**Kick-off: tilt-tray parcel sorting robot**

Our parcel-hub customers sort small parcels by hand at peak hours and can't find the staff. They want a low, battery-driven robot that takes one parcel on a tilting tray, drives across a raised steel deck and tips the parcel into a chute. Chutes open on both sides of the lanes. We plan 1,500 robots a year.

**Work**
- Parcels up to 5 kg and 300 x 220 mm, cartons and plastic bags, not always placed centrally.
- 3 m/s top speed, 1.5 m/s² with a parcel.
- Tip and return in about 1 s.
- An eight-hour shift on one charge; recharge within 2 h.

**Site**
- Deck cells are 550 mm square, and robots turn on the spot in neighbouring cells. Each cell has a 30 mm printed code at its centre.
- Deck joints may be stepped by 3 mm. The deck is painted steel, with cardboard dust, at 5 to 40 °C.
- Staff load from a low bench: nothing on the robot above 220 mm while it is being loaded.
- The chargers have two contacts 40 mm apart, 69 mm above the deck, and give 29.2 V at up to 8 A.
- The deck is fenced. Each robot still needs an emergency stop that halts it within 2 m from full speed, loaded.

**Handling**
- One person lifts it off the deck: 18 kg at most.
- A damaged tray must come off a dead robot with ordinary hand tools.

**Cost and means**
- €1,200 for parts and assembly.
- We are a machine builder with a sheet-metal and machining shop. We have no welders. Moulds are bought in, and the budget covers only two-part tools without slides.

**Design reasoning**

**Sixty degrees under a low ceiling**

The 220 mm loading height and the tipping angle pull against each other, so I start there. The tray needs a rim to hold parcels at 1.5 m/s². Mine is 450 x 344 mm, dished, and its inner edge climbs at about 45°. Tipped by 45°, that edge would lie level and a bag could stay in it. At 60° it still falls by about 14°.

A pivot under the tray's middle would serve chutes on both sides. But half the width is 172 mm, and 172 x sin 60° = 149 mm. Over a body only 100 mm high, the pivot would sit 249 mm up, which is too high. So the hinge goes to the right edge, 160 mm from the middle and 110 mm above the deck, and the tray tips to the right only. For a chute on the left the robot turns round in its cell. A hinge on each edge would need a second tilt drive, which the cost aim would hardly bear. The tray's ends come out at 200 mm.

A central 5 kg parcel asks 5 x 9.81 x 0.16 = 7.8 Nm at the hinge, and about 10 Nm with the tray. A compact parcel at the far edge of the floor, 120 mm further out, brings that to nearly 16 Nm. A gearmotor on the hinge would need all of this plus a brake. I use a crank of 30 mm, a link of 72 mm and a rocker of 60 mm instead. One turn lifts and lowers the tray, and at rest the crank is at dead centre, so the load can't turn it. The 60 W motor gives 0.19 x 50 x 0.8 = 7.6 Nm through its 50:1 gearbox. With the crank square to the link that is about 250 N and, at a lever of 59 mm, over 14 Nm at the hinge. The far-edge parcel draws on the drive's peak of 15 Nm at the crank for a moment.

The link acts 22 mm behind the middle of its support, so the crank runs in its own double-row bearing, 35 x 47 x 10 mm, in a milled aluminium plate. The gearbox then gives torque only. Plate and hinge blocks both bolt to a bent steel bridge, 2 mm thick, and the plate's foot to the base, so the link's force closes in metal and not in the plastic cover. The two arms are 8 mm aluminium plate, shaped as quadrants that keep their slots in the cover almost filled at every angle.

**Two driven wheels on a stepped deck**

The wheels are 80 mm. At 120 mm they would reach 124 mm on a bump, and the cover's underside is at 123. At 3 m/s they turn at 716 rpm, so a 4:1 gearbox asks 2,865 rpm of a 3,000 rpm servo. Accelerating 20 kg takes 20 x 1.5 x 0.04 / 2 = 0.6 Nm a wheel, and about 0.75 with drag and rotors. The 100 W motor gives 0.32 x 4 x 0.95 = 1.2 Nm. Two sealed bearings in each gearbox carry the wheel.

Casters front and rear make four points of support, and on a 3 mm step a rigid chassis would lift a driven wheel. So the drives hang on arms that swing 1.85°, which is 4 mm each way. Independent arms fail under an off-centre parcel: 5 kg at the tray's edge moves 49 x 172 / 358 = 24 N from one tyre to the other, and at 2.5 N/mm that is 9 mm, more than the travel. I therefore press and pin both arms on one 12 mm shaft, and they rise and fall together.

Each spring gives 25 N at 176 mm from the pivot. At the tyre, 124 mm away, that is 35 N, or 53 N with the drive's own weight. Stronger springs would let the empty robot's front caster lift when it accelerates hard. The pivot is only 26 mm high, so braking takes just 26/124 = 0.21 of the tyre's pull off its load.

**A camera that can't stand on the axle**

Each motor and gearbox is 141.5 mm long, and back to back they leave 25 mm. The code reader's hood is about 50 mm across on its short side, so it stands 80 mm ahead of the axle. It sees 68 mm along the deck, so at 3 m/s a 30 mm code is in full view for (68 - 30) / 3,000 = 13 ms. The last 80 mm run on wheel counts. Crossed polarisers keep the lamps' reflections out of the picture.

**Structure, shells and power**

The base is a 5 mm aluminium pan, laser cut, with every thread and dowel hole drilled in one jig. It keeps the weight down, and everything else is built up on it. Brackets are laser cut and bent, which needs no press tools at 1,500 a year and no welding. The swing arms are milled, because their bores and faces would need machining even on a casting.

Cover, skirts and tray are moulded: PC-ABS for the body, ABS for the tray. To do without slides, the edges of the wheel arches and end openings lean 3°, and the mould halves meet along them. The body parts at 73 mm into a cover and two skirts, which slide on from front and rear. The stop button's hole faces sideways, so it is drilled afterwards. Moulded wheel housings and aluminium tubes round the casters keep out what the wheels throw up.

In plan the body is a 480 mm circle with flats 390 mm apart. The stop button stands 7 mm proud at the rear, so the turning circle is 494 mm.

The battery is iron phosphate, 25.6 V and 12 Ah, or 307 Wh, behind the axle. A bigger pack would cost weight and has no room. Motor power runs along the bridge's left wall, logic along its right wall and then under its roof. The swinging motors' leads have slack, and no wire crosses to the tray.

**Order of work**

Pan first, then casters, code reader and the complete swing axle, lowered in as one unit. Driver and power boards go in next, then the tilt module, which is built on its bridge on the bench. Main board, remaining leads, battery, skirts and cover follow. The tray comes last: its carrier slides 8 mm under a hook on each arm, and two screws, reached from the right, hold it. That also gets it off a dead robot.

**Where it stands against the brief**

- Parcel size: met. 300 x 220 mm lies inside the rim, with its corners a little way up the dish.
- 5 kg: met for the tilt drive, at the far edge only with peak torque. At the tipped lip, 214 mm out, the parcel takes 49 x 214 / 358 = 29 N off the left tyre's 53 N.
- 3 m/s and 1.5 m/s²: met by calculation for motors and gearing. Braking with the same 0.75 Nm a wheel needs a friction of 0.39 with a central parcel, but 19 / (29 - 4) = 0.76 on the lighter tyre with one at the tray's edge; to be tested on the dusty deck.
- Tip and return: to be tested. A turn takes 1 s at full crank speed, and the ramps add to it, so how far the 50:1 ratio can drop for more speed has to be worked out. The test must also show that bags slide off the 14° lip.
- Shift: 307 Wh at an estimated 30 W is 10 h, or 8 h on four fifths of the charge; to be tested.
- Recharge: 12 Ah / 8 A = 1.5 h plus the taper; to be tested.
- Turning in a 550 mm cell: met, 494 mm. Two neighbours keep 56 mm.
- Chutes on both sides: met, by turning round in the cell.
- Reading the codes at full speed: to be tested.
- Steps of 3 mm: met for the drive wheels, with 4 mm of travel. The pan clears the deck by 10 mm, the gearboxes by 6 and the arms by 5 at full droop. How the 40 mm casters take a step at speed is to be tested.
- Height: met, 200 mm with the tray level, as it is for loading.
- Safe loading by hand: missed. Nothing yet keeps the drives dead while hands are at the tray.
- Charger: met for the contacts' places, 40 mm apart and 69 mm high. They lie 13 mm inside the rear wall, so the charger's own contacts must reach in; to be tested.
- Emergency stop: at rated torque the wheels brake at 3 m/s², so 9 / 6 = 1.5 m. This needs a friction of 0.65 with the parcel central; to be tested on the painted deck. With the parcel at the tray's edge the lighter tyre bears 53 - 24 = 29 N and would need 30 / (29 - 6) = 1.3, so it slips. How the driver shares the torque between the tyres, here and in normal braking, and the stopping distance that follows must be settled before release. Missed if the supply fails: an estimated 3 to 4 m.
- Mass: about 15 kg, an estimate; to be weighed.
- Tray removal: met, two screws.
- Dust and 5 to 40 °C: to be tested.
- Cost: not costed; parts and assembly have to be priced against the €1,200 before release. One tilt drive, no holding brakes, two-part moulds and brackets without press tools serve it.

Weak spots, of which the first two must change before release: if the supply fails, brake resistors alone stop the robot, in an estimated 3 to 4 m, and a half-raised tray sinks shut. Braking at rated torque must outlast the supply, so that the robot halts within 2 m then too. Stronger resistors won't do. Their pull fades with the speed, so a halt in 2 m would have to begin at 9 / 2 = 4.5 m/s². That is 45 N a tyre on a load of 53 - 0.21 x 45 = 44 N, a friction above 1. What has to be worked out is a store on the motor supply that keeps the driver braking, and brings the crank to a dead centre, until the robot stands: its size, its place and how the driver changes over to it. The gap under the tray can trap a finger, so the fence is essential; the driver limits only the closing torque. Loaders reach past the fence, so at the bench the motor relay must stay open until their hands are clear. The robot can't sense hands. Whether a light curtain or a two-hand button at the bench does it, and how its signal reaches the relay safely by radio, has to be worked out with the buyer. The model below has neither remedy yet. The slot beside the link needs a test finger on the first sample. An empty robot at peak torque can lift its front caster, so the controller holds the drive ramps within the rated 1.2 Nm a wheel; 1.5 m/s² with a parcel asks only 0.75.

design.py (build123d, millimetres) builds the pieces and their assembly, and ends with product, the parts list, where each made piece names the folder of its shop programs. Its other words: bodies: what moves as one, the first standing still; joins: how the copies of a body hold; joints: a tree, each at 0 in the pose drawn; stops: copies that meet at the end of a range; loops: pins that close a linkage; couples: gears, screws, belts and cables; rolls: how it runs on the floor; springs: their two ends; order: each copy with the way it comes from, and how far; show: about six seconds of the product at work; along: threaded on before the wire is fixed; carries: the load of its use; yearly: how many are made in a year; spec: the ratings, loads, sizes and flows of such a product; drives: what moves each axis; tools: tool points with their payload; harnesses: wires and cables with their ends, holds and runs, cut to length. Part 1 of 3:

FILE: design.py
"""Tilt-tray parcel sorting robot. X forward, Y left, Z up; the origin is on the floor under the middle of the axle."""

import functools
import math

from build123d import *


def polar(radius, degrees, centre=(0, 0)):
    return (centre[0] + radius * math.cos(math.radians(degrees)), centre[1] + radius * math.sin(math.radians(degrees)))


def corners(a, b, centre=(0, 0)):
    return [(centre[0] + i * a, centre[1] + j * b) for i in (1, -1) for j in (1, -1)]


SIDES = (1, -1)  # left and right, or front and rear
UPWARD = (Align.CENTER, Align.CENTER, Align.MIN)
DOWNWARD = (Align.CENTER, Align.CENTER, Align.MAX)
CLEAR = {3: 3.4, 4: 4.5, 5: 5.5, 6: 6.6}  # ISO 273 medium
PITCH = {3: 0.5, 4: 0.7, 5: 0.8, 6: 1, 8: 1, 16: 1}  # M8 and M16 are fine threads
SINK = {4: 9, 5: 11.2}  # countersinks for ISO 10642
WASHER_T = 1  # DIN 6796 M4
CLINCH_HOLE = {3: 4.2, 5: 6.4}
CROSS_PIN, CROSS_PIN_L = 3, 20  # ISO 8752 spring pins
DOWEL, DOWEL_L = 4, 10  # ISO 2338

# Body: a circle with two flats, split at the seam into cover and skirts
LENGTH, WIDTH, BLEND = 480, 390, 70
TOP, SHOULDER = 126, 15
PAN_Z, PAN_T, PAN_INSET = 10, 5, 1.5
PAN_TOP = PAN_Z + PAN_T
WALL, DRAFT, FLANGE = 3, 1, 16
SHUT_OFF = 3  # lean of the openings' edges, along which the moulds' halves meet
SKIRT_GATE, GATE_RELIEF = 229, 9  # a hole in the pan, under the flange, takes each skirt's sprue stub
POST_L, POST_INSET = 55, 8.5
SLEEVE_D = 6  # brass sleeves in cover and skirts take the screws' force
SEAM = PAN_TOP + WALL + POST_L
TONGUE_H, TONGUE_PLAY = 3, 0.2
CHANNEL_W = 11
BLEND_Y = WIDTH / 2 - BLEND
BLEND_X = math.sqrt((LENGTH / 2 - BLEND) ** 2 - BLEND_Y ** 2)
POSTS = [*corners(*polar(LENGTH / 2 - POST_INSET, 34)),
         *[(x, y) for x, y in corners(68, WIDTH / 2 - POST_INSET) if x < 0 or y > 0],
         polar(BLEND - POST_INSET, -71, (BLEND_X, -BLEND_Y))]
ARCH_R, ARCH_Z = 44, 42
PORT_W, PORT_H, PORT_Z = 80, 42, 69
PORT_BACK, PORT_WALL, PORT_RIM = 212, 2.5, LENGTH / 2 - WALL - 0.8
CONTACT_W, CONTACT_L, CONTACT_T, CONTACT_PITCH, TANG_W = 30, 15, 8, 40, 10
EYE_W, EYE_H, EYE_RIM = 44, 14, 5  # window of the distance sensor
BUFFERS, BUFFER_D, BUFFER_H = corners(183, 62), 16, 17.5
POWER_SWITCH, BUTTON_L, BUTTON_HOLE = polar(212, 154), 24, 16.2
STOP_ANGLE, STOP_Z, STOP_HEAD, STOP_PROUD = 204, 92, 32, 7  # palm button on the rear wall, clear of the tray
LAMP = polar(216, -29)

# Tray: outlines are (half length, half width, fullness); the rim rises toward both ends
TRAY_RIM, RIM_Z, END_RISE, RISE_FROM, RISE_POWER = (225, 172, 2.7), 165, 35, 110, 2.6
TRAY_BASE, TRAY_Z = (166, 142, 3.1), 140
TRAY_FLOOR, FLOOR_Z = (145, 120, 3.2), 153
TRAY_WALL, TRAY_GATE, BOND = 2.5, 5.6, 0.1
TRAY_PAN_GATE = (0, -13)  # over a window of the carrier
TRAY_SCREWS, INSERT_D, PEG_L = corners(33, 109), 6, 1.4

# Drive modules; along the axle, sizes count from the gearbox's face
WHEEL_D, WHEEL_W, TYRE_BORE, HUB_CAP_D = 80, 30, 56, 22
AXLE_Z = WHEEL_D / 2
GEAR_Y, HUB_FROM, HUB_D, TYRE_LIP = 154, 10, 65, 3
HUB_RECESS_D, HUB_RECESS, HUB_CAP_T, HUB_CAP_EDGE = 50, 9, 4.5, 0.5
HUB_EDGE = 0.5  # break on the recess's mouth
DRIVE_PILOT, DRIVE_SHAFT, DRIVE_KEY, DRIVE_KEYWAY = 40, 14, 5, 9.3  # 60 frame gearbox, DIN 6885 key
DRIVE_BOLTS = [polar(52 / 2, 45 + 90 * k) for k in range(4)]
MOTOR_BOLTS = [polar(46 / 2, 45 + 180 * k) for k in range(2)]  # 40 frame servo
DRIVE_GEAR_L, MOTOR_FRAME, DRIVE_MOTOR_L = 59, 40, 82.5  # 100 W servos with their encoders; the gap between their backs lets either come off its gearbox
ARM_IN, ARM_OUT, ARM_HEAD, ARM_EYE, ARM_TAIL, ARM_RELIEF = 6, 8, 60, 20, 12, 64
ARM_T, ARM_MIDDLE = ARM_IN + ARM_OUT, (ARM_OUT - ARM_IN) / 2
PILOT_DEPTH, ARM_BORE, TAIL_HOLE = 3.5, 22, 7.5

# Wheel housings: they carry the shells' arches on inward to the swing arms
THIN_WALL, HOUSING_DRAFT = 2, 0.75
HOUSING_BACK, HOUSING_LEG, HOUSING_RIM = GEAR_Y + ARM_OUT - 2, GEAR_Y + ARM_OUT + 1.5, WIDTH / 2 - WALL - 1.5
HOUSING_GAP, HOUSING_NOTCH = (ARM_HEAD / 2 + 2.5, AXLE_Z + ARM_HEAD / 2 + 6.5), AXLE_Z + 17
HOUSING_SCREWS, HOUSING_FOOT = [(end * 54, 171) for end in SIDES], 14

# Swing axle: both arms are pressed on one shaft in a jig and pinned, so the wheels rise and fall together and the body can't lean on the springs
# The pivot lies low and far ahead: only 0.21 of a tyre's pull adds to its load, or comes off it in braking
PIVOT_X, PIVOT_Z, SWING = 124, 26, 1.85
PIVOT = (PIVOT_X, PIVOT_Z - AXLE_Z)
PIVOT_D, PIVOT_END, PIVOT_TIGHT, PIVOT_BUSH = 12, 10, 0.03, 14
PILLOW_ENDS, PILLOW_W, PILLOW_H, PILLOW_SCREWS, PILLOW_DOWEL = (-17, 24), 15, 20, (-12, 12), 19
PILLOW_Y = GEAR_Y - ARM_IN - 1.2 - PILLOW_W / 2  # the bush's flange and 0.2 of end play
SPRING_X, SPRING_D, SPRING_WIRE, SPRING_L, SPRING_FREE = -52, 14, 1.2, 34, 54  # 25 N as fitted: 53 N on each tyre; more would lift the empty robot's front caster
SPRING_Y, SPRING_Z = GEAR_Y + ARM_MIDDLE, AXLE_Z + ARM_TAIL / 2
STOP_D, STOP_BORE, DROOP_L, BUMP_L, GUIDE_L = 10, 4.5, 9, 28.2, 80  # polyurethane 90 Shore A: the stops keep the motors off the pan and the tyres off their housings
SEAT_CHAMFER = 0.4
RUNNING = 0.04  # taken off shafts that run in bushes

# Casters and their brackets
CASTER_X, CASTER_H, CASTER_D, CASTER_TRAIL, CASTER_WELL = 170, 56, 40, 12, 76
WELL_BORE, WELL_L = 73, CASTER_H - PAN_Z
CASTER_BOLTS = corners(20, 20)
SHEET, BEND_R = 2, 2
BRACKET_L, BRACKET_IN, BRACKET_OUT = 56, 42, 59
BRACKET_SCREWS, BOARD_POSTS = corners(18, 52.5), corners(20, 33)
TAB_X, TAB_W, TAB_TOP, TAB_HOLES = BRACKET_L / 2 + BEND_R + SHEET, 76, 86, (68, 80)
PORT_SCREWS = [(0, TAB_HOLES[0]), *[(side * 33, TAB_HOLES[1]) for side in SIDES]]  # between and outside the contacts
CONTACTS, KEY_HOLE = [(side * CONTACT_PITCH / 2, PORT_Z) for side in SIDES], 9  # key and screw pass through the tab
PORT_GATE = (0, sum(TAB_HOLES) / 2)  # a hole in the tab takes the port's sprue stub
STANDOFF_L = 20
TIE_MOUNTS, MOUNT_H = [(163, 33), (178, 33)], 3.5

# Bridge
BRIDGE_X, BRIDGE_Y, DECK_Z, DECK_X, WALL_TOP, FOOT_W = 110, 130, 98, 42, 92, 17
FOOT_GAPS = [(-66, 72), (PIVOT_X + PILLOW_ENDS[0] - 3, PIVOT_X)]
BRIDGE_SCREWS = [(x, side * (BRIDGE_Y + 9.5)) for side in SIDES for x in (-100, -76, 90)]
WALL_TIES = [*[(x, side, 82) for x, side in ((-70, 1), (-24, 1), (70, 1), (-100, -1))], (-56, -1, 48)]  # the last leads the logic harness under the hinge arm
DECK_TIES = {"logic 1": (-26, -100, 90), "logic 2": (0, -66, 90), "logic 3": (60, -34, 0),
             "right power": (50, 0, 90), "right encoder": (32, 16, 90), "left encoder": (68, 35, 0), "light": (92, 24, 0)}

# Tilt drive: a crank-rocker with both dead centres on one line; points are (y, z)
HINGE, TILT = (-160, 110), 60
ROCKER, ROCKER_ANGLE, CRANK, LINK = 60, -5, 30, 72  # the hinge blocks are set in their slots until the arms' seats lie level at dead centre
LINK_ANGLE = ROCKER_ANGLE + TILT / 2 - 90
ROCKER_PIN = polar(ROCKER, ROCKER_ANGLE, HINGE)
CRANK_AXIS = polar(LINK - CRANK, LINK_ANGLE, ROCKER_PIN)
CRANK_PIN = polar(LINK, LINK_ANGLE, ROCKER_PIN)
HOME_SWITCH = polar(CRANK + 3, LINK_ANGLE, CRANK_AXIS)
HINGE_D, HINGE_BUSH, HINGE_EYE = 10, 12, 11
LEVER_X, LEVER_T, LEVER_SEAT = 44, 8, (-118, -86)
QUADRANT_R, QUADRANT_END, QUADRANT_HEEL, THROAT = 78, 8 - TILT, 74, 8  # the throat goes over the bridge's wall
BLOCK_X, BLOCK_T, BLOCK_LEG, BLOCK_SCREWS = LEVER_X + LEVER_T + 1.5, 15, 12, (66, 80)
BLOCK_SLOT = 7
LINK_T, LINK_W, LINK_EYE, LINK_BUSH = 4, 12, 9, 10
PIN_D, PIN_L, PIN_HEAD, PIN_HEAD_D, PIN_PLAY = 8, 6, 2, 13, 0.5  # 9 MPa on the bushes at 290 N
CRANK_T, CRANK_HUB = 9, 19
CRANK_X = LEVER_X + LEVER_T + LINK_T + 2 + PIN_PLAY  # a bush's flange on each side of the link
LINK_X = (LEVER_X + LEVER_T + CRANK_X) / 2
HOME_X = CRANK_X + CRANK_T + 0.8  # the gap is set by the switch's thread and nut
PLATE_X, PLATE_T, PLATE_W = 72, 15, 56
PLATE_SCREWS = [(PLATE_X + PLATE_T - 5, CRANK_AXIS[0] + side * 22) for side in SIDES]
# The crank runs in a double-row angular contact bearing 3807, so the gearbox gives torque only: the link's 290 N, 22 from the bearing's middle,
# put about 420 N on its nearer row, against a static rating of about 7 kN. Seats: k5 on the crank, H7 in the plate
BEARING_BORE, BEARING_D, BEARING_W, BEARING_TIGHT, BEARING_RELIEF = 35, 47, 10, 0.01, 1
BEARING_SCREWS, BEARING_THREAD = [polar(BEARING_D / 2 + 4.5, angle) for angle in (55, 235)], 6
CRANK_COLLAR = PLATE_X - CRANK_X
CRANK_L, SET_SCREW_AT, SET_SCREW_L = CRANK_COLLAR + BEARING_W, 9, 12
TILT_PILOT, TILT_SHAFT, TILT_KEY, TILT_KEY_L, TILT_KEYWAY = 25, 12, 4, 16, 7.8  # 42 frame gearbox, DIN 6885 key: 65 MPa on its flank at rated torque
TILT_JOURNAL, TILT_SHOULDER, TILT_KEY_FROM, TILT_SHAFT_L = 15, 4, 9, 26
TILT_BOLTS = [polar(35 / 2, 45 + 90 * k) for k in range(4)]
TILT_GEAR_L, TILT_MOTOR_L = 54, 70  # 60 W servo with its encoder
CARRIER_L, CARRIER_W, CARRIER_T = 150, 266, 4
CARRIER_Z = TRAY_Z - CARRIER_T

# Slots in the cover, from x to x and from y to y. Each arm is a quadrant about the hinge and fills its slot at every tilt;
# the flat link runs beside the rocker in a gap of 9.5, too narrow for a finger
SLOT_PLAY, SLOT_LIP, LIP_H = 1.5, 2.5, 1
ARM_SLOT = (LEVER_X - SLOT_PLAY, LEVER_X + LEVER_T + SLOT_PLAY, -170, -80.5)
LINK_SLOT = (ARM_SLOT[1], ARM_SLOT[1] + PIN_L + PIN_HEAD, -123, ARM_SLOT[3])

# The tray comes off with its carrier, also when the robot is dead: it slides under a hook on each arm,
# and two screws, reached from the right through the gap over the cover, draw its rail against the arms
RAIL_L, RAIL_W, RAIL_H = 132, 12, 8
RAIL_Y, RAIL_Z = LEVER_SEAT[0] - RAIL_W / 2, CARRIER_Z - RAIL_H / 2
LEVERS = [end * (LEVER_X + LEVER_T / 2) for end in SIDES]
CARRIER_SCREWS = [(x + side * 10, RAIL_Y) for x in LEVERS for side in SIDES]
HOOK_NECK, HOOK_NOSE, HOOK_H, HOOK_PLAY, HOOK_SLIDE = 9, 6, 6, 0.2, 8
HOOK_ROOT = LEVER_SEAT[1] - HOOK_NECK

# Drain strap on the motor plate
DRAIN_X, DRAIN_Y, DRAIN_Z, DRAIN_W, DRAIN_HEAD = PLATE_X + PLATE_T, -86, 38, 12, 6
DRAIN_BEND, DRAIN_TRAIL = 10, 12

# Code reader, on the centre line between the drive motors and the pivot shaft, its long side across the robot:
# camera, hood and glass make one closed chamber, and the camera sees 90 x 68 of the deck
READER_AT, READER_TURN = (80, 0), 90
READER = Location(READER_AT, READER_TURN)
LENS_Z, LENS_L, LENS_HOLE = 48, 18, 15
CAMERA_Z, CAMERA_BOLTS, CAMERA_PEGS = LENS_Z + LENS_L, [(11, 11), (-11, -11)], [(11, -11), (-11, 11)]
HOOD, HOOD_FOOT, HOOD_FLANGE, GLASS = (66, 51, 8), (82, 66, 5), (104, 20, 4), (76, 60, 2)  # length, width, corner radius
HOOD_RIM_Z, HOOD_PLAY, HOOD_SCREWS = PAN_Z + 0.5, 0.3, [(end * 46.5, 0) for end in SIDES]
HOOD_FILLET = THIN_WALL / 2
LIGHT, LIGHT_PLUG, LIGHT_WINDOW = (58, 43, 5), (23, 12), (8, 9, 1)
POLARISER_T, POLARISER_GAP, LIGHT_STUD = 1, 10, 8

# The braking clamp's resistor lies on the pan, its heat sink; the feet have the hole pattern of the 50 W size
DUMP_AT, DUMP, DUMP_FEET = (-172, 94), (16, 50, 16), [(side * 10.7, side * 19.85) for side in SIDES]

# Battery and boards
BATTERY_X, BATTERY = -93, (76, 210, 94)  # sixteen 32700 cells lie fore and aft in three nested rows, in a case with walls of 2
BATTERY_BAY = (12, 140, 58)  # for the protection board, on the pack's front face
PAD_T, PAD_SQUEEZE = 3, 1
BATTERY_Z = PAN_TOP + SHEET + PAD_T - PAD_SQUEEZE
STRAP_W, STRAP_Y, STRAP_END = 30, 116, 122.5
BATTERY_SCREWS = [(side * 26, side * STRAP_Y) for side in SIDES]
BOARD_T, BOARD_HOLE = 1.6, 3.2
MAIN_BOARD, POWER_BOARD, BOARD_SHIFT = (62, 100), (62, 132), -5
DRIVER_BOARD, DRIVER_AT, DRIVER_LIFT = (140, 78), (114, 85), 20
DRIVER_POSTS = [(66, 35), (66, -18), (-66, 35), (-66, -35), (-1, -35)]

# Nets of the plugs, from pin 1 on
LOGIC_PINS = ["+12V", "+5V", "GND", "MOTOR_ON", "CHARGE_ON", "BRAKE_OFF", "STOP_SENSE", "DOCK_SENSE", "CANH", "CANL", "VLOGIC"]
BUS_PINS = ["CANH", "CANL", "GND"]
DRIVER_PINS = [*BUS_PINS, "VLOGIC"]
ENCODER_PINS = ["+5V", "GND", "A", "B", "Z", "HALL1", "HALL2", "HALL3"]
CAMERA_PINS = ["+5V", "GND", "CAM_TX", "CAM_RX"]
RANGE_PINS = ["+5V", "RANGE_TX", "RANGE_RX", "GND", "RANGE_MODE", "RANGE_NEAR"]
HOME_PINS = ["+12V", "HOME", "GND"]
LAMP_PINS, LIGHT_PINS = ["LAMP_A", "LAMP_K"], ["+12V", "LIGHT"]
SWITCH_PINS, STOP_PINS, DUMP_PINS = ["VFUSED", "VLOGIC"], ["+12V", "ARMED"], ["VMOT", "DUMP"]


def encoder_nets(axis):
    return ENCODER_PINS[:2] + [f"{axis}_{signal}" for signal in ENCODER_PINS[2:]]


def phase_nets(axis):
    return [f"{axis}_{phase}" for phase in "UVW"]


# ---------------------------------------------------------------- shared features

def span(u0, u1, v0, v1, radius=0):
    """A rectangle between two pairs of limits."""
    face = Face.make_rect(abs(u1 - u0), abs(v1 - v0)).moved(Pos((u0 + u1) / 2, (v0 + v1) / 2))
    return face.fillet_2d(radius, face.vertices()) if radius else face


def near(vertices, *points):
    return [min(vertices, key=lambda v: math.dist((v.X, v.Y), p)) for p in points]


def bent_section(*middle):
    """The section of a sheet whose middle line turns square corners."""
    points = [Vector(p) for p in middle]
    ways = [(b - a).normalized() for a, b in zip(points, points[1:])]
    normals = [Vector(-w.Y, w.X) for w in ways]
    shifts = [normals[0], *(a + b for a, b in zip(normals, normals[1:])), normals[-1]]
    turns = [a.cross(b).Z for a, b in zip(ways, ways[1:])]
    left, right = ([p + s * side * SHEET / 2 for p, s in zip(points, shifts)] for side in SIDES)
    with BuildSketch() as section:
        Polygon(*right, *left[::-1], align=None)
        for turn, a, b in zip(turns, left[1:], right[1:]):
            inner, outer = (a, b) if turn > 0 else (b, a)
            fillet(near(section.vertices(), (outer.X, outer.Y)), BEND_R + SHEET)
            fillet(near(section.vertices(), (inner.X, inner.Y)), BEND_R)
    return section.sketch


def hat_section(inside, under, foot, base):
    """A hat: legs 'inside' from the middle, its top's underside at 'under', feet out to 'foot' on the height 'base'."""
    half = [(foot, base + SHEET / 2), (inside + SHEET / 2, base + SHEET / 2), (inside + SHEET / 2, under + SHEET / 2)]
    return bent_section(*half, *[(-y, z) for y, z in half[::-1]])


def turned(*profile):
    """A solid of revolution about Z through (radius, z) points."""
    with BuildPart() as part:
        with BuildSketch(Plane.XZ):
            Polygon(*profile, align=None)
        revolve(axis=Axis.Z)
    return part.part


def rounded(size, grown=0):
    """A rectangle (length, width, corner radius) about the origin, grown all round."""
    length, width, radius = size
    return span(-length / 2 - grown, length / 2 + grown, -width / 2 - grown, width / 2 + grown, radius + grown)


def drafted(outline, start, end, draft=DRAFT):
    """An outline drawn up or down from one height to another, narrowing by the draft."""
    with BuildPart() as form:
        with BuildSketch(Plane((0, 0, start), x_dir=FORE, z_dir=UP if end > start else DOWN)):
            add(outline if end > start else outline.mirror(Plane.XZ))
        extrude(amount=abs(end - start), taper=draft)
    return form.part


def countersink(d, depth):
    """A countersunk clearance hole that goes down from z = 0."""
    return turned((0, -depth), (CLEAR[d] / 2, -depth), (CLEAR[d] / 2, (CLEAR[d] - SINK[d]) / 2), (SINK[d] / 2, 0), (0, 0))


def blind_thread(d, depth):
    """A tapped hole that goes down from z = 0, drilled three pitches deeper."""
    core, floor = (d - PITCH[d]) / 2, -depth - 3 * PITCH[d]
    return turned((0, floor - 0.6 * core), (core, floor), (core, -depth), (d / 2, -depth), (d / 2, 0), (0, 0))


def facing(point, way, across=None):
    """The place at a point whose Z axis looks the given way."""
    return Location(Plane(point, x_dir=across or ((0, 1, 0) if abs(way[0]) == 1 else (1, 0, 0)), z_dir=way))


UP, DOWN, FORE, AFT = (0, 0, 1), (0, 0, -1), (1, 0, 0), (-1, 0, 0)


# ---------------------------------------------------------------- shells

def plan(inset):
    with BuildSketch() as outline:
        Circle(LENGTH / 2 - inset, align=None)
        Rectangle(WIDTH - 2 * inset, LENGTH + 2, mode=Mode.INTERSECT)
        fillet(outline.vertices(), BLEND - inset)
    return outline.sketch.face().rotate(Axis.Z, 90)


@functools.cache
def hull(inset, height):
    """The body's form from the seam up or down to a height, leaning in by the draft."""
    with BuildPart() as form:
        with BuildSketch(Plane((0, 0, SEAM), x_dir=FORE, z_dir=UP if height > SEAM else DOWN)):
            add(plan(inset))
        extrude(amount=abs(height - SEAM), taper=DRAFT)
        if height > SEAM:
            fillet(form.edges().group_by(Axis.Z)[-1], SHOULDER - inset)
    return form.part


def outward(x, y):
    """The direction of the wall's normal beside a post."""
    if abs(x) < BLEND_X:
        return math.copysign(90, y)
    if abs(y / x) > BLEND_Y / BLEND_X:
        x, y = x - math.copysign(BLEND_X, x), y - math.copysign(BLEND_Y, y)
    return math.degrees(math.atan2(y, x))


def channels(width, floor):
    """The eight screw ways, open to the outside and wider toward the top."""
    height = TOP + 1 - floor
    with BuildPart() as ways:
        with BuildSketch(Plane((0, 0, TOP + 1), x_dir=FORE, z_dir=DOWN)):
            for x, y in POSTS:
                with Locations(polar(10, -outward(x, y), (x, -y))):
                    SlotCenterToCenter(20, width + 2 * height * math.tan(math.radians(DRAFT)), rotation=-outward(x, y))
        extrude(amount=height, taper=DRAFT)
    return ways.part


def wheel_arches(grown=0):
    with BuildPart() as arches:
        with BuildSketch(Plane.XZ):
            with BuildLine():
                x, z = polar(ARCH_R + grown, SHUT_OFF, (0, ARCH_Z))
                foot = x + z * math.tan(math.radians(SHUT_OFF))
                ThreePointArc((x, z), (0, ARCH_Z + ARCH_R + grown), (-x, z))
                Polyline((-x, z), (-foot, 0), (foot, 0), (x, z))
            make_face()
        extrude(amount=WIDTH, both=True)
    return arches.part


def end_opening(end, width, low, high):
    """An opening in the front or rear wall, widest at the seam."""
    half = [(width / 2 - abs(z - SEAM) * math.tan(math.radians(SHUT_OFF)), z) for z in sorted({low, SEAM, high})]
    with BuildPart() as opening:
        with BuildSketch(Plane.YZ.offset(end * (LENGTH / 2 - FLANGE))) as outline:
            Polygon(*half, *[(-y, z) for y, z in half[::-1]], align=None)
            fillet([v for v in outline.vertices() if abs(v.Y - SEAM) > 1], 3)
        extrude(amount=LENGTH / 2, dir=(end, 0, 0))
    return opening.part


def port_opening():
    return end_opening(-1, PORT_W, PORT_Z - PORT_H / 2, PORT_Z + PORT_H / 2)


def sensor_opening():
    return end_opening(1, EYE_W, SEAM - EYE_H, SEAM)


def cover_slots(grown):
    """Slots for both arms; the rocker's widens where the link passes"""
    with BuildSketch() as slots:
        for end, (x0, x1, y0, y1) in ((1, ARM_SLOT), (-1, ARM_SLOT), (1, LINK_SLOT)):
            add(span(end * (x0 - grown), end * (x1 + grown), y0 - grown, y1 + grown))
        fillet(slots.vertices(), 2 + grown / 2)
    return slots.sketch


@functools.cache
def cover_outside():
    with BuildPart() as outside:
        add(hull(0, TOP))
        add(channels(CHANNEL_W, SEAM + WALL), mode=Mode.SUBTRACT)
        with BuildSketch(Plane.XY.offset(TOP)):  # lips round the slots and the gate's pad
            add(cover_slots(SLOT_LIP))
            Circle(8)
        extrude(amount=LIP_H, taper=5)
    return outside.part


def cover_moulding():
    with BuildPart() as room:
        add(hull(WALL, TOP - WALL))
        add(channels(CHANNEL_W + 2 * WALL, SEAM - 1), mode=Mode.SUBTRACT)
        fillet([e for e in room.edges(Select.NEW) if e.center().Z > SEAM + 1], WALL / 2)
        ribs = [*[span(x - 0.9, x + 0.9, -140, 140) for x in (-125, -18, 18, 125)], *[span(-165, 165, y - 0.9, y + 0.9) for y in (-55, 55)]]
        for rib in ribs:
            with BuildSketch(Plane((0, 0, TOP - WALL), x_dir=FORE, z_dir=DOWN)):
                add(rib)
            extrude(amount=7, taper=DRAFT, mode=Mode.SUBTRACT)
        with Locations((0, 0, TOP - WALL)):  # keeps the wall even under the gate's pad
            Cone(6, 4.5, LIP_H, align=UPWARD)
    with BuildPart() as tongue:
        with BuildSketch(Plane.XY.offset(SEAM - TONGUE_H + TONGUE_PLAY)):
            add(plan((WALL + TONGUE_PLAY) / 2))
            add(plan(WALL), mode=Mode.SUBTRACT)
        extrude(amount=TONGUE_H - TONGUE_PLAY)
        add(sensor_opening(), mode=Mode.SUBTRACT)
    with BuildPart() as cover:
        add(cover_outside())
        add(room.part, mode=Mode.SUBTRACT)
        add(tongue.part)
        add([wheel_arches(), port_opening()], mode=Mode.SUBTRACT)
        with BuildSketch(Plane.XY.offset(TOP - WALL - 0.5)):
            add(cover_slots(0))
        extrude(amount=WALL + 3, taper=DRAFT, mode=Mode.SUBTRACT)
        for places, d in ((POSTS, SLEEVE_D), (BUFFERS, CLEAR[4]), ([POWER_SWITCH], BUTTON_HOLE), ([LAMP], 5.1)):
            with Locations(*places):
                Cylinder(d / 2, TOP + 5, align=UPWARD, mode=Mode.SUBTRACT)
    return cover.part


STOP_WAY = (*polar(math.cos(math.radians(DRAFT)), STOP_ANGLE), math.sin(math.radians(DRAFT)))
STOP_PLACE = facing((*polar(LENGTH / 2 - (STOP_Z - SEAM) * math.tan(math.radians(DRAFT)), STOP_ANGLE), STOP_Z), STOP_WAY, polar(1, STOP_ANGLE + 90))


def make_cover():
    with BuildPart() as cover:
        add(cover_moulding())
        with Locations(STOP_PLACE):
            Hole(BUTTON_HOLE / 2, 2 * WALL)
    return cover.part


def skirt_room(end):
    """All that is hollow in a skirt: the room, the rebate for the tongue, the opening and the screw holes."""
    with BuildPart() as room:
        add(hull(WALL, PAN_TOP + WALL))
        fillet(room.edges().group_by(Axis.Z)[0], 0.9)
        with BuildSketch(Plane.XY.offset(SEAM - TONGUE_H)):
            add(plan((WALL - TONGUE_PLAY) / 2))
        extrude(amount=TONGUE_H)
        with BuildSketch(Plane.XY.offset(PAN_TOP)):
            add(plan(FLANGE))
            with Locations(*POSTS):
                Circle(SLEEVE_D / 2)
        extrude(amount=WALL)
        add(sensor_opening() if end > 0 else port_opening())
    return room.part


def skirt(end):
    with BuildPart() as half:
        add(hull(0, PAN_TOP))
        add(skirt_room(end), mode=Mode.SUBTRACT)
        add(wheel_arches(), mode=Mode.SUBTRACT)
        split(bisect_by=Plane.YZ, keep=Keep.TOP if end > 0 else Keep.BOTTOM)
    return half.part


def make_front_skirt():
    return skirt(1)


def make_rear_skirt():
    return skirt(-1)


def make_sensor_window():
    """A flush infrared pane with a rim behind the wall"""
    with BuildPart() as rim:
        add(hull(WALL + BOND, PAN_TOP))
        add(hull(WALL + BOND + 1.2, PAN_TOP), mode=Mode.SUBTRACT)
        add(end_opening(1, EYE_W + 2 * EYE_RIM, SEAM - EYE_H - EYE_RIM, SEAM), mode=Mode.INTERSECT)
    with BuildPart() as window:
        add(hull(0.3, PAN_TOP))
        add(hull(WALL + BOND, PAN_TOP), mode=Mode.SUBTRACT)
        add(end_opening(1, EYE_W - 0.3, SEAM - EYE_H + 0.15, SEAM), mode=Mode.INTERSECT)
        split(bisect_by=Plane.XY.offset(SEAM - 0.15), keep=Keep.BOTTOM)
        add(rim.part)
    return window.part


def port_form(wall):
    """The charging port's pocket, or with a wall its outside, tapering toward the back."""
    with BuildPart() as form:
        with BuildSketch(Plane.YZ.offset(-LENGTH / 2)):
            with Locations((0, PORT_Z)):
                RectangleRounded(PORT_W + 2 * wall, PORT_H + 2 * wall, 3 + wall)
        extrude(amount=LENGTH / 2 - PORT_BACK + wall, taper=1.5)
        fillet(form.edges().group_by(Axis.X)[-1], 1 + wall)
    return form.part


def make_charging_port():
    boss_end = -CASTER_X - TAB_X
    with BuildPart() as port:
        add(port_form(PORT_WALL))
        add(port_form(0), mode=Mode.SUBTRACT)
        Cylinder(PORT_RIM, TOP, align=UPWARD, mode=Mode.INTERSECT)
        for y, _ in PORT_SCREWS:  # three ribs with a boss each bear on the bracket, on both sides of each contact
            with BuildSketch(Plane.YZ.offset(PORT_WALL - PORT_BACK)):
                add(span(y - 1.1, y + 1.1, PORT_Z - CONTACT_T, TAB_HOLES[1]))
            extrude(amount=PORT_BACK - PORT_WALL + boss_end, taper=DRAFT)
        with Locations(*[facing((boss_end, *p), AFT) for p in PORT_SCREWS]):
            Cone(2.9, 3.1, PORT_BACK - PORT_WALL + boss_end, align=UPWARD)
            Cylinder(1.15, PORT_BACK - 1.7 + boss_end, align=UPWARD, mode=Mode.SUBTRACT)
        with Locations(*[(-PORT_BACK, *p) for p in CONTACTS]):
            Box(3 * PORT_WALL, TANG_W + 0.4, CONTACT_T + 0.4, mode=Mode.SUBTRACT)
    return port.part


def contact_outline():
    with BuildSketch() as outline:
        add(span(-CONTACT_L, 0, -CONTACT_W / 2, CONTACT_W / 2))
        fillet(outline.vertices().group_by(Axis.X)[0], 3)
        add(span(0, PORT_WALL, -TANG_W / 2, TANG_W / 2))
    return outline.sketch


CONTACT_THREAD = 10


def make_charging_contact():
    with BuildPart() as contact:
        extrude(contact_outline(), amount=CONTACT_T)
        with Locations(facing((PORT_WALL, 0, CONTACT_T / 2), FORE)):
            add(blind_thread(4, CONTACT_THREAD), mode=Mode.SUBTRACT)
    return contact.part


# ---------------------------------------------------------------- tray

def tray_ring(a, b, fullness, z, lift=1):
    """A closed outline at height z, raised at its ends by a share of the rim's rise."""
    points, count = [], 48
    for k in range(count):
        c, s = polar(1, 360 * k / count)
        reach, rim_reach = ((abs(c) ** n + abs(s) ** n) ** (-1 / n) for n in (fullness, TRAY_RIM[2]))
        along = max(abs(TRAY_RIM[0] * rim_reach * c) - RISE_FROM, 0) / (TRAY_RIM[0] - RISE_FROM)
        points.append((a * reach * c, b * reach * s, z + lift * END_RISE * along ** RISE_POWER))
    return Wire([Edge.make_spline(points, periodic=True, parameters=list(range(count + 1)))])


def rim(inset):
    return (TRAY_RIM[0] - inset, TRAY_RIM[1] - inset, TRAY_RIM[2])


def dish(floor, floor_z, edge, edge_z):
    """Outlines that curve up from a flat floor to an edge of the rim."""
    rings, sweep = [], math.radians(70)
    for step in range(6):
        out, up = math.sin(sweep * step / 5) / math.sin(sweep), (1 - math.cos(sweep * step / 5)) / (1 - math.cos(sweep))
        rings.append(tray_ring(*(f + (e - f) * out for f, e in zip(floor, edge)), floor_z + (edge_z - floor_z) * up, up))
    return rings


def skin(*runs):
    """Faces from a flat floor outward through runs of outlines."""
    return [Face(runs[0][0]), *[face for run in runs for face in Shell.make_loft(run, ruled=len(run) == 2).faces()]]


TRAY_PARTING = RIM_Z - TRAY_WALL


def tray_skins():
    """Upper and lower faces of the tray's deck, which meet at the rim."""
    edge = tray_ring(*rim(0), TRAY_PARTING)
    upper = dish(TRAY_FLOOR, FLOOR_Z, rim(6), RIM_Z)
    lower = dish(TRAY_FLOOR, FLOOR_Z - TRAY_WALL, rim(4), TRAY_PARTING)
    roll = [upper[-1], tray_ring(*rim(3.5), RIM_Z + 0.1), tray_ring(*rim(1.4), RIM_Z - 0.3), tray_ring(*rim(0.1), RIM_Z - 1.1)]
    return skin(upper, roll, [roll[-1], edge]), skin(lower, [lower[-1], edge])


def tray_pan_skins():
    """Upper and lower faces of the pan under the deck."""
    upper = dish(TRAY_BASE, TRAY_Z + TRAY_WALL, rim(3), TRAY_PARTING - BOND)
    lower = dish(TRAY_BASE, TRAY_Z, rim(0), TRAY_PARTING - BOND)
    return skin(upper, [upper[-1], lower[-1]]), skin(lower)


def tray_ribs():
    """Ribs and bosses that carry the deck's floor"""
    height = FLOOR_Z - TRAY_Z - 2 * TRAY_WALL
    x, y = TRAY_SCREWS[0]
    across = [span(s * at - 0.75, s * at + 0.75, -reach, reach) for s in SIDES for at, reach in ((x, 112), (95, 102))]
    along = [span(-reach, reach, s * at - 0.75, s * at + 0.75) for s in SIDES for at, reach in ((36, 136), (y, 88))]
    with BuildPart() as ribs:
        for rib in across + along:
            with BuildSketch(Plane.XY.offset(TRAY_Z + TRAY_WALL)):
                add(rib)
            extrude(amount=height, taper=DRAFT)
        with Locations(*[(*p, TRAY_Z + TRAY_WALL) for p in TRAY_SCREWS]):
            Cone(6, 5.8, height, align=UPWARD)
    return ribs.part


def tray_insert_holes():
    with BuildPart() as holes:
        with Locations(*[(*p, TRAY_Z) for p in TRAY_SCREWS]):
            Cylinder(INSERT_D / 2, FLOOR_Z - TRAY_Z - TRAY_WALL, align=UPWARD)
    return holes.part


def hook_windows(start):
    """Openings in which the arms' hooks slide."""
    return [span(x - LEVER_T / 2 - 1.5, x + LEVER_T / 2 + 1.5, start, LEVER_SEAT[1] + HOOK_SLIDE + 1, 1.5) for x in LEVERS]


def tray_hook_holes():
    with BuildPart() as holes:
        with BuildSketch(Plane.XY.offset(TRAY_Z)):
            add(hook_windows(HOOK_ROOT - HOOK_NOSE - 1))
        extrude(amount=TRAY_WALL)
    return holes.part


def tray_pegs():
    """Conical beads under the deck seat in the pan's bosses and line up the two rims for bonding"""
    r, flank = INSERT_D / 2 - BOND, PEG_L / 2
    with BuildPart() as pegs:
        with Locations(*[(*p, FLOOR_Z - TRAY_WALL) for p in TRAY_SCREWS]):
            add(turned((r - 2 * flank - 0.3, 0), (r - flank - 0.3, -PEG_L), (r - flank, -PEG_L), (r, 0)))
    return pegs.part


def make_tray():
    upper, lower = tray_skins()
    with BuildPart() as tray:
        add(Solid(Shell(upper + lower)))
        add(tray_pegs())
        with Locations((0, 0, FLOOR_Z - TRAY_WALL)):  # the sprue's stub
            Cylinder(TRAY_GATE / 2, PEG_L, align=DOWNWARD)
    return tray.part


def make_tray_pan():
    upper, lower = tray_pan_skins()
    with BuildPart() as pan:
        add(Solid(Shell(upper + lower)))
        add(tray_ribs())
        add([tray_insert_holes(), tray_hook_holes()], mode=Mode.SUBTRACT)
    return pan.part


def carrier_outline():
    with BuildSketch() as outline:
        RectangleRounded(CARRIER_L, CARRIER_W, 15)
        with Locations((0, 42), (0, -36)):
            RectangleRounded(76, 60, 10, mode=Mode.SUBTRACT)
        add(hook_windows(HOOK_ROOT - 1), mode=Mode.SUBTRACT)
        for places, d in ((TRAY_SCREWS, CLEAR[5]), (CARRIER_SCREWS, CLEAR[4])):
            with Locations(*places):
                Circle(d / 2, mode=Mode.SUBTRACT)
    return outline.sketch


def make_carrier():
    with BuildPart() as carrier:
        extrude(carrier_outline(), amount=CARRIER_T)
        with Locations(*[(*p, CARRIER_T) for p in CARRIER_SCREWS]):
            add(countersink(4, CARRIER_T), mode=Mode.SUBTRACT)
    return carrier.part


def make_carrier_rail():
    with BuildPart() as rail:
        Box(RAIL_L, RAIL_W, RAIL_H)
        with Locations(*[(x, 0) for x, _ in CARRIER_SCREWS]):
            Hole(2)  # M4
        with Locations(*[facing((x, 0, 0), (0, 1, 0)) for x in LEVERS]):
            Hole(CLEAR[4] / 2)
    return rail.part


# ---------------------------------------------------------------- chassis

PAN_PILLOW_SCREWS = [(PIVOT_X + x, side * PILLOW_Y) for side in SIDES for x in PILLOW_SCREWS]
PAN_DOWELS = [(PIVOT_X + PILLOW_DOWEL, side * PILLOW_Y) for side in SIDES]
PAN_BRACKET_SCREWS = [(end * (CASTER_X + x), end * y) for end in SIDES for x, y in BRACKET_SCREWS]
STRAP_SCREWS = [(BATTERY_X, side * STRAP_Y) for side in SIDES]
PAN_BATTERY_SCREWS = [(BATTERY_X + x, y) for x, y in BATTERY_SCREWS]
PAN_DRIVER_POSTS = [(DRIVER_AT[0] + x, DRIVER_AT[1] + y) for x, y in DRIVER_POSTS]
PAN_HOUSING_SCREWS = [(side * x, side * y) for side in SIDES for x, y in HOUSING_SCREWS]
PAN_HOOD_SCREWS = [polar(x, READER_TURN, READER_AT) for x, _ in HOOD_SCREWS]
PAN_DUMP_SCREWS = [(DUMP_AT[0] + x, DUMP_AT[1] + y) for x, y in DUMP_FEET]
GUIDE_BOLTS = [(SPRING_X, side * SPRING_Y) for side in SIDES]
PAN_SUNK = {4: POSTS + PLATE_SCREWS, 5: BRIDGE_SCREWS}
PAN_TAPPED = {3: PAN_DRIVER_POSTS + PAN_DUMP_SCREWS, 5: GUIDE_BOLTS,
              4: PAN_BRACKET_SCREWS + PAN_BATTERY_SCREWS + PAN_HOOD_SCREWS + PAN_HOUSING_SCREWS + STRAP_SCREWS + PAN_PILLOW_SCREWS}


def pan_outline():
    with BuildSketch() as outline:
        add(plan(PAN_INSET))
        for side in SIDES:  # bays for gearbox, arm and wheel, too close for a finger
            add([span(-23.5, 23.5, side * 92, side * WIDTH, 4), span(-37, 37, side * (GEAR_Y - 4), side * WIDTH, 5)], mode=Mode.SUBTRACT)
        add(span(DRAIN_X - 0.5, DRAIN_X + 5.5, DRAIN_Y - DRAIN_W / 2 - 1, DRAIN_Y + DRAIN_W / 2 + 1, 2), mode=Mode.SUBTRACT)
        add(READER * rounded(HOOD_FOOT, HOOD_PLAY), mode=Mode.SUBTRACT)
        with Locations(*[(end * CASTER_X, 0) for end in SIDES]):
            Circle((CASTER_WELL + 3 * BOND) / 2, mode=Mode.SUBTRACT)
        with Locations(*[(end * SKIRT_GATE, 0) for end in SIDES]):
            Circle(GATE_RELIEF / 2, mode=Mode.SUBTRACT)
    return outline.sketch


def make_pan():
    with BuildPart() as pan:
        extrude(pan_outline(), amount=PAN_T)
        for d, places in PAN_SUNK.items():
            with Locations(*[facing((*p, 0), DOWN) for p in places]):
                add(countersink(d, PAN_T), mode=Mode.SUBTRACT)
        for d, places in (*PAN_TAPPED.items(), (DOWEL, PAN_DOWELS)):
            with Locations(*places):
                Hole(d / 2)
    return pan.part


BLOCK_BOLTS = [(end * (BLOCK_X + BLOCK_T / 2), z) for end in SIDES for z in BLOCK_SCREWS]


def tie_slots():
    with BuildSketch() as slots:
        with Locations((0, 3.5), (0, -3.5)):
            SlotOverall(6, 2.5)
    return slots.sketch


def make_bridge():
    with BuildPart() as opening:  # for rocker, link and crank
        extrude(span(DECK_X, PLATE_X - 1, -WIDTH, -48).moved(Pos(0, 0, WALL_TOP)), amount=10)
        fillet(opening.edges(), 1.5)
    with BuildPart() as bridge:
        with BuildSketch(Plane.YZ):
            add(hat_section(BRIDGE_Y - SHEET, DECK_Z - SHEET, BRIDGE_Y + FOOT_W, PAN_TOP))
        extrude(amount=BRIDGE_X, both=True)
        with BuildSketch(Plane.XZ):  # room for the battery, the swing arms and the gearboxes
            add([span(-BRIDGE_X - 9, -DECK_X, WALL_TOP, TOP, 1.5), *[span(*gap, 0, PAN_TOP + 6, 1.5) for gap in FOOT_GAPS]])
            SlotCenterToCenter(2 * AXLE_Z + 6, 68, rotation=90)
        extrude(amount=WIDTH, both=True, mode=Mode.SUBTRACT)
        with BuildSketch(Plane.XY.offset(WALL_TOP)):
            add(span(DECK_X, LENGTH, 44, WIDTH, 6))  # over the driver board
            with Locations(*PLATE_SCREWS):
                Circle(CLEAR[4] / 2)
            with Locations(*[Location((x, y), angle) for x, y, angle in DECK_TIES.values()]):
                add(tie_slots())
        extrude(amount=10, mode=Mode.SUBTRACT)
        add(opening.part, mode=Mode.SUBTRACT)
        for side in SIDES:
            with BuildSketch(Plane.XZ.offset(-side * BRIDGE_Y)):
                with Locations(*[(x, z) for x, wall, z in WALL_TIES if wall == side]):
                    add(tie_slots())
                if side < 0:
                    with Locations(*BLOCK_BOLTS):
                        SlotOverall(BLOCK_SLOT, CLEAR[5], rotation=90)
            extrude(amount=2 * SHEET, both=True, mode=Mode.SUBTRACT)
        with Locations(*BRIDGE_SCREWS):
            Hole(CLINCH_HOLE[5] / 2)
    return bridge.part


def make_caster_bracket():
    with BuildPart() as bracket:
        with BuildSketch(Plane.YZ):
            add(hat_section(BRACKET_IN, CASTER_H, BRACKET_OUT, PAN_TOP))
        extrude(amount=BRACKET_L / 2, both=True)
        with BuildSketch(Plane.XZ):  # tab for the sensor or the charging port
            add(bent_section((0, CASTER_H + SHEET / 2), (TAB_X - SHEET / 2, CASTER_H + SHEET / 2), (TAB_X - SHEET / 2, TAB_TOP)))
        extrude(amount=TAB_W / 2, both=True)
        for places, d in ((CASTER_BOLTS, CLINCH_HOLE[5]), (BOARD_POSTS, CLINCH_HOLE[3]), (BRACKET_SCREWS, CLEAR[4])):
            with Locations(*places):
                Hole(d / 2)
        with Locations(*[facing((TAB_X, *p), FORE) for p in (*PORT_SCREWS, (0, TAB_HOLES[1]), PORT_GATE)]):
            Hole(CLEAR[3] / 2)
        with Locations(*[facing((TAB_X, *p), FORE) for p in CONTACTS]):
            Hole(KEY_HOLE / 2)
    return bracket.part


def make_caster_well():
    """Keeps fingers and thrown dirt out of the body"""
    return tube(CASTER_WELL, WELL_BORE, WELL_L)


def make_battery_tray():
    lip = BATTERY[0] / 2 + 0.5 + SHEET / 2
    with BuildPart() as tray:
        with BuildSketch(Plane.XZ):
            add(bent_section((-lip, 18), (-lip, SHEET / 2), (lip, SHEET / 2), (lip, 18)))
        extrude(amount=STRAP_END, both=True)
        extrude(span(-lip - 9, 5 - lip, -16, 16, 1.5), amount=20, mode=Mode.SUBTRACT)  # room for the caster well
        with Locations(*[(0, side * STRAP_Y) for side in SIDES], *BATTERY_SCREWS):
            Hole(CLEAR[4] / 2)
    return tray.part

def make_battery_strap():
    with BuildPart() as strap:
        with BuildSketch(Plane.YZ):
            add(hat_section(BATTERY[1] / 2 + 0.5, BATTERY_Z + BATTERY[2], STRAP_END, PAN_TOP + SHEET))
        extrude(amount=STRAP_W / 2, both=True)
        with Locations(*[(0, side * STRAP_Y) for side in SIDES]):
            Hole(CLEAR[4] / 2)
    return strap.part


PAD = (BATTERY[0] - 6, BATTERY[1] - 10, 5)  # length, width, corner radius


def make_battery_pad():
    with BuildPart() as pad:
        with BuildSketch():
            RectangleRounded(*PAD)
        extrude(amount=PAD_T)
    return pad.part


def make_drain_strap():
    """Longer than its way to the deck, so its end trails there and drains static"""
    with BuildPart() as strap:
        with BuildSketch(Plane.XZ) as section:
            inner, tip = DRAIN_Z - SHEET, -DRAIN_BEND - DRAIN_TRAIL
            Polygon((-DRAIN_HEAD, 0), (inner, 0), (inner, tip), (DRAIN_Z, tip), (DRAIN_Z, SHEET), (-DRAIN_HEAD, SHEET), align=None)
            fillet(near(section.vertices(), (inner, 0)), DRAIN_BEND)
            fillet(near(section.vertices(), (DRAIN_Z, SHEET)), DRAIN_BEND + SHEET)
        extrude(amount=DRAIN_W / 2, both=True)
        Hole(CLEAR[4] / 2)
    return strap.part


def hood_outside():
    """The foot in the pan, the tower that carries the camera, and the flange for its screws."""
    with BuildPart() as outside:
        add(drafted(rounded(HOOD_FOOT), PAN_TOP, HOOD_RIM_Z))
        chamfer(outside.edges().group_by(Axis.Z)[0], SEAT_CHAMFER)
        add(drafted(rounded(HOOD), PAN_TOP, CAMERA_Z))
        fillet(outside.faces().filter_by(Plane.XY).sort_by(Axis.Z)[1].inner_wires()[0].edges(), HOOD_FILLET)
        fillet(outside.edges().group_by(Axis.Z)[-1], THIN_WALL + HOOD_FILLET)
        with BuildSketch(Plane.XY.offset(PAN_TOP)):  # cored out to two ribs over the foot
            RectangleRounded(*HOOD_FLANGE)
            RectangleRounded(HOOD_FOOT[0] - 2 * THIN_WALL, HOOD_FLANGE[1] - 2 * THIN_WALL, 1, mode=Mode.SUBTRACT)
        extrude(amount=THIN_WALL)
    return outside.part


def make_camera_hood():
    """Its foot sits in the pan and holds the glass 0.9 above the pan's underside, where a cloth reaches it; camera and light ring close the roof"""
    ledge = PAN_TOP - THIN_WALL
    with BuildPart() as room:
        add(drafted(rounded(HOOD_FOOT, -THIN_WALL), HOOD_RIM_Z, ledge))
        fillet(room.edges().group_by(Axis.Z)[-1], HOOD_FILLET)
        add(drafted(rounded(HOOD), ledge, PAN_TOP, 45))
        add(drafted(rounded(HOOD, -THIN_WALL), PAN_TOP, CAMERA_Z - THIN_WALL))
        fillet(room.edges().group_by(Axis.Z)[-1], HOOD_FILLET)
    with BuildPart() as hood:
        add(hood_outside())
        add(room.part, mode=Mode.SUBTRACT)
        with BuildSketch(Plane.XY.offset(CAMERA_Z)):
            for places, d in (([(0, 0)], LENS_HOLE), (CAMERA_BOLTS, CLEAR[3]), (CAMERA_PEGS, 3.2)):
                with Locations(*places):
                    Circle(d / 2)
            with Locations(LIGHT_PLUG):
                RectangleRounded(*LIGHT_WINDOW)
        extrude(amount=-THIN_WALL, mode=Mode.SUBTRACT)
        with Locations(*[(*p, PAN_TOP) for p in HOOD_SCREWS]):
            Hole(CLEAR[4] / 2)
    return hood.part


def round_the_lens(thickness):
    with BuildPart() as plate:
        extrude(rounded(LIGHT), amount=thickness)
        Hole(LENS_HOLE / 2)
        with Locations(*[(x, -y) for x, y in CAMERA_BOLTS]):
            Hole(BOARD_HOLE / 2)
    return plate.part


def make_polariser():
    """Crossed with the filter on the lens, it blacks out the lamps' mirror images in the window and the glossy deck"""
    return round_the_lens(POLARISER_T)


def make_camera_window():
    with BuildPart() as window:
        extrude(rounded(GLASS), amount=SHEET)
    return window.part


def housing_slice(inner, outer, low=PAN_TOP, high=ARCH_Z + ARCH_R + 2 * THIN_WALL):
    return drafted(span(-2 * ARCH_R, 2 * ARCH_R, inner, outer), low, high, HOUSING_DRAFT)


def housing_outside():
    with BuildPart() as outside:
        add(wheel_arches(THIN_WALL))
        add(housing_slice(HOUSING_BACK, HOUSING_RIM), mode=Mode.INTERSECT)
        with BuildSketch(Plane.XY.offset(PAN_TOP)):
            x, y = HOUSING_SCREWS[0]
            with Locations((0, y)):
                RectangleRounded(2 * x + HOUSING_FOOT, HOUSING_FOOT, 3)
        extrude(amount=THIN_WALL)
    return outside.part


def housing_reliefs():
    """Room for the swing arm's neck and tail, and for the skirts' flange."""
    return [housing_slice(0, HOUSING_LEG, PAN_Z, HOUSING_NOTCH), housing_slice(WIDTH / 2 - FLANGE - 1, WIDTH, PAN_Z, PAN_TOP + WALL + 1.2)]


def housing_room():
    """All that is open in a housing: the tyre's room, the reliefs in its legs, and the gap for the arm's head at full bump."""
    with BuildPart() as room:
        with BuildSketch(Plane.XZ) as head:
            half, high = HOUSING_GAP
            foot = half + (high - AXLE_Z) * math.tan(math.radians(SHUT_OFF))
            Polygon((foot, AXLE_Z), (half, high), (-half, high), (-foot, AXLE_Z), align=None)
            fillet(head.vertices().group_by(Axis.Y)[-1], 10)
        extrude(amount=-HOUSING_LEG)
        add(wheel_arches() & housing_slice(HOUSING_BACK + THIN_WALL, WIDTH))
        add([wheel_arches(THIN_WALL) & relief for relief in housing_reliefs()])
    return room.part


def make_wheel_housing():
    """Catches what the tyre throws and lets it fall back on the deck"""
    with BuildPart() as housing:
        add(housing_outside())
        add(housing_room(), mode=Mode.SUBTRACT)
        with Locations(*[(*p, PAN_TOP) for p in HOUSING_SCREWS]):
            Hole(CLEAR[4] / 2)
    return housing.part


# ---------------------------------------------------------------- drive module

def swing_arm_outline(side):
    """Seen from outside; the left arm's own Y points down."""
    x, y = PIVOT[0], -side * PIVOT[1]
    root, neck = ARM_EYE / 2 + 1, ARM_EYE / 2 - 2
    with BuildSketch() as outline:
        RectangleRounded(ARM_HEAD, ARM_HEAD, 10)
        add(span(SPRING_X - 9, 0, -ARM_TAIL / 2, ARM_TAIL / 2, 1.5))
        Polygon((ARM_HEAD / 2, -root), (x, y - neck), (x, y + neck), (ARM_HEAD / 2, root), align=None)
        with Locations((x, y)):
            Circle(ARM_EYE / 2)
        roots = [p for s in SIDES for p in ((-ARM_HEAD / 2, s * ARM_TAIL / 2), (ARM_HEAD / 2, s * root), (x - 6, y + s * neck))]
        fillet(near(outline.vertices(), *roots), 7)
    return outline.sketch


def swing_arm(side):
    pivot = (PIVOT[0], -side * PIVOT[1])
    with BuildPart() as arm:
        with BuildSketch(Plane.XY.offset(-ARM_IN)):
            add(swing_arm_outline(side))
        extrude(amount=ARM_T)
        Box(ARM_RELIEF, ARM_RELIEF, ARM_T, align=DOWNWARD, mode=Mode.SUBTRACT)
        add(turned((0, 0), (DRIVE_PILOT / 2 + SEAT_CHAMFER, 0), (DRIVE_PILOT / 2, SEAT_CHAMFER), (DRIVE_PILOT / 2, PILOT_DEPTH), (0, PILOT_DEPTH)), mode=Mode.SUBTRACT)
        Hole(ARM_BORE / 2)
        with Locations(pivot):
            Hole(PIVOT_END / 2)  # H7
        chamfer([e for e in arm.edges().filter_by(GeomType.CIRCLE) if abs(e.radius - PIVOT_END / 2) < 0.01], SEAT_CHAMFER)
        with Locations(*[(*p, ARM_OUT) for p in DRIVE_BOLTS]):
            add(countersink(5, ARM_OUT), mode=Mode.SUBTRACT)
        for at, d in (((SPRING_X, 0), TAIL_HOLE), (pivot, CROSS_PIN)):
            with Locations(facing((*at, ARM_MIDDLE), (0, 1, 0))):
                Hole(d / 2)
    return arm.part


def make_left_swing_arm():
    return swing_arm(1)


def make_right_swing_arm():
    return swing_arm(-1)


def make_pivot_block():
    with BuildPart() as block:
        extrude(span(*PILLOW_ENDS, -PILLOW_W / 2, PILLOW_W / 2), amount=PILLOW_H)
        with Locations(*[facing((0, side * PILLOW_W / 2, PIVOT_Z - PAN_TOP), (0, side, 0)) for side in SIDES]):
            CounterSinkHole(PIVOT_BUSH / 2, PIVOT_BUSH / 2 + SEAT_CHAMFER, counter_sink_angle=90)  # H7
        with Locations(*[(x, 0) for x in PILLOW_SCREWS]):
            Hole(CLEAR[4] / 2)
        with Locations((PILLOW_DOWEL, 0)):
            Hole(DOWEL / 2)  # H7
    return block.part


LEAD_IN = 0.6
PIVOT_SHOULDER, PIVOT_TIP = GEAR_Y - ARM_IN, GEAR_Y + ARM_OUT


def make_pivot_shaft():
    """Twists 0.4 degrees when 5 kg go over the tray's edge, which leans the body 0.15 degrees."""
    with BuildPart() as shaft:
        Cylinder((PIVOT_END + PIVOT_TIGHT) / 2, 2 * PIVOT_TIP)
        chamfer(shaft.edges().filter_by(GeomType.CIRCLE), LEAD_IN)
        Cylinder((PIVOT_D - RUNNING) / 2, 2 * PIVOT_SHOULDER)
        with Locations(*[facing((0, 0, side * SPRING_Y), (0, 1, 0)) for side in SIDES]):
            Hole(CROSS_PIN / 2)
    return shaft.part


def tube(outside, bore, length):
    with BuildPart() as part:
        Cylinder(outside / 2, length, align=UPWARD)
        Hole(bore / 2)
    return part.part


def make_spring():
    return tube(SPRING_D, SPRING_D - 2 * SPRING_WIRE, SPRING_L)


def make_droop_stop():
    return tube(STOP_D, STOP_BORE, DROOP_L)


def make_bump_stop():
    return tube(STOP_D, STOP_BORE, BUMP_L)


def hub_blank():
    with BuildPart() as blank:
        Cylinder(TYRE_BORE / 2, WHEEL_W, align=UPWARD)
        with Locations((0, 0, TYRE_LIP)):
            Cylinder(HUB_D / 2, WHEEL_W - 2 * TYRE_LIP, align=UPWARD)
    return blank.part


def make_hub():
    with BuildPart() as hub:
        add(hub_blank())
        with Locations((0, 0, WHEEL_W)):
            CounterBoreHole(DRIVE_SHAFT / 2, HUB_RECESS_D / 2, HUB_RECESS)  # bore H7
        chamfer(hub.edges().group_by(Axis.Z)[0].sort_by(SortBy.RADIUS)[0], 0.5)
        chamfer(hub.edges().group_by(Axis.Z)[-1].sort_by(SortBy.RADIUS)[0], HUB_EDGE)
        extrude(span(0, DRIVE_KEYWAY, -DRIVE_KEY / 2, DRIVE_KEY / 2), amount=WHEEL_W, mode=Mode.SUBTRACT)
    return hub.part


def tyre_outside():
    with BuildPart() as outside:
        with BuildSketch(Plane.XZ) as section:
            with BuildLine():
                edge = WHEEL_D / 2 - 0.6
                ThreePointArc((edge, 0), (WHEEL_D / 2, WHEEL_W / 2), (edge, WHEEL_W))
                Polyline((edge, WHEEL_W), (0, WHEEL_W), (0, 0), (edge, 0))
            make_face()
            fillet(section.vertices().group_by(Axis.X)[-1], 2)
        revolve(axis=Axis.Z)
    return outside.part


def make_tyre():
    with BuildPart() as tyre:
        add(tyre_outside())
        add(hub_blank(), mode=Mode.SUBTRACT)
    return tyre.part


def make_hub_cap():
    with BuildPart() as cap:
        Cylinder(HUB_CAP_D / 2, HUB_CAP_T, align=UPWARD)
        chamfer(cap.edges().sort_by(Axis.Z)[-1], HUB_CAP_EDGE)
        with Locations((0, 0, HUB_CAP_T)):
            add(countersink(5, HUB_CAP_T), mode=Mode.SUBTRACT)
    return cap.part


# ---------------------------------------------------------------- tilt drive; plates lie in (y, z), thickness along the hinge

EDGE_THREAD = 9  # depth of M4 holes in a plate's edge


def lever_outline():
    """A quadrant from the hinge up to the carrier, with a step for the rail and a hook."""
    (outer, inner), step, wall = LEVER_SEAT, CARRIER_Z - RAIL_H - 0.5, SHEET / 2 - BRIDGE_Y
    nose, jaw, top = HOOK_ROOT - HOOK_NOSE, TRAY_Z + HOOK_PLAY, TRAY_Z + HOOK_H
    hook = [(inner, top - 1), (inner - 1, top), (nose + 1, top), (nose, top - 1), (nose, jaw + 1), (nose + 2, jaw), (HOOK_ROOT, jaw), (HOOK_ROOT, CARRIER_Z)]
    with BuildSketch() as outline:
        with BuildLine():
            high, low = polar(HINGE_EYE, 103, HINGE), polar(HINGE_EYE, -108, HINGE)
            throat = [polar(THROAT / 2, angle, (wall, WALL_TOP + 1)) for angle in (180, 90, 0)]
            toe, heel = (wall - THROAT / 2, WALL_TOP - 2), (wall + THROAT / 2, QUADRANT_HEEL)
            arc = [polar(QUADRANT_R, angle, HINGE) for angle in (QUADRANT_END, 0, math.degrees(math.acos((inner - HINGE[0]) / QUADRANT_R)))]
            ThreePointArc(high, polar(HINGE_EYE, 180, HINGE), low)
            Polyline(low, toe, throat[0])
            ThreePointArc(*throat)
            Polyline(throat[-1], heel, arc[0])
            ThreePointArc(*arc)
            Polyline(arc[-1], *hook, (outer, CARRIER_Z), (outer, step), (outer - RAIL_W - 3, step), high)
        make_face()
        fillet(near(outline.vertices(), toe, heel, arc[0]), 2)
    return outline.sketch


def lever(rocker):
    with BuildPart() as arm:
        extrude(lever_outline(), amount=LEVER_T)
        with Locations(HINGE):
            Hole(HINGE_D / 2)  # H7
        if rocker:
            with Locations(ROCKER_PIN):
                Hole(3)  # M6
        with Locations(facing((LEVER_SEAT[0], RAIL_Z, LEVER_T / 2), AFT)):
            add(blind_thread(4, EDGE_THREAD), mode=Mode.SUBTRACT)
        with Locations(facing((*HINGE, LEVER_T / 2), (0, 1, 0))):
            Hole(CROSS_PIN / 2)
    return arm.part


def make_hinge_arm():
    return lever(False)


def make_rocker_arm():
    return lever(True)


def hinge_block_outline():
    back, foot = -BRIDGE_Y - BLOCK_LEG, BLOCK_SCREWS[0] - 8
    with BuildSketch() as outline:
        with BuildLine():
            high, low = polar(HINGE_EYE, 60, HINGE), polar(HINGE_EYE, 240, HINGE)
            neck, knee = (-BRIDGE_Y, HINGE[1] - 5), (back, BLOCK_SCREWS[1] + 9)
            ThreePointArc(high, polar(HINGE_EYE, 150, HINGE), low)
            Polyline(low, knee, (back, foot), (-BRIDGE_Y, foot), neck, high)
        make_face()
        fillet(near(outline.vertices(), neck, knee), 6)
    return outline.sketch
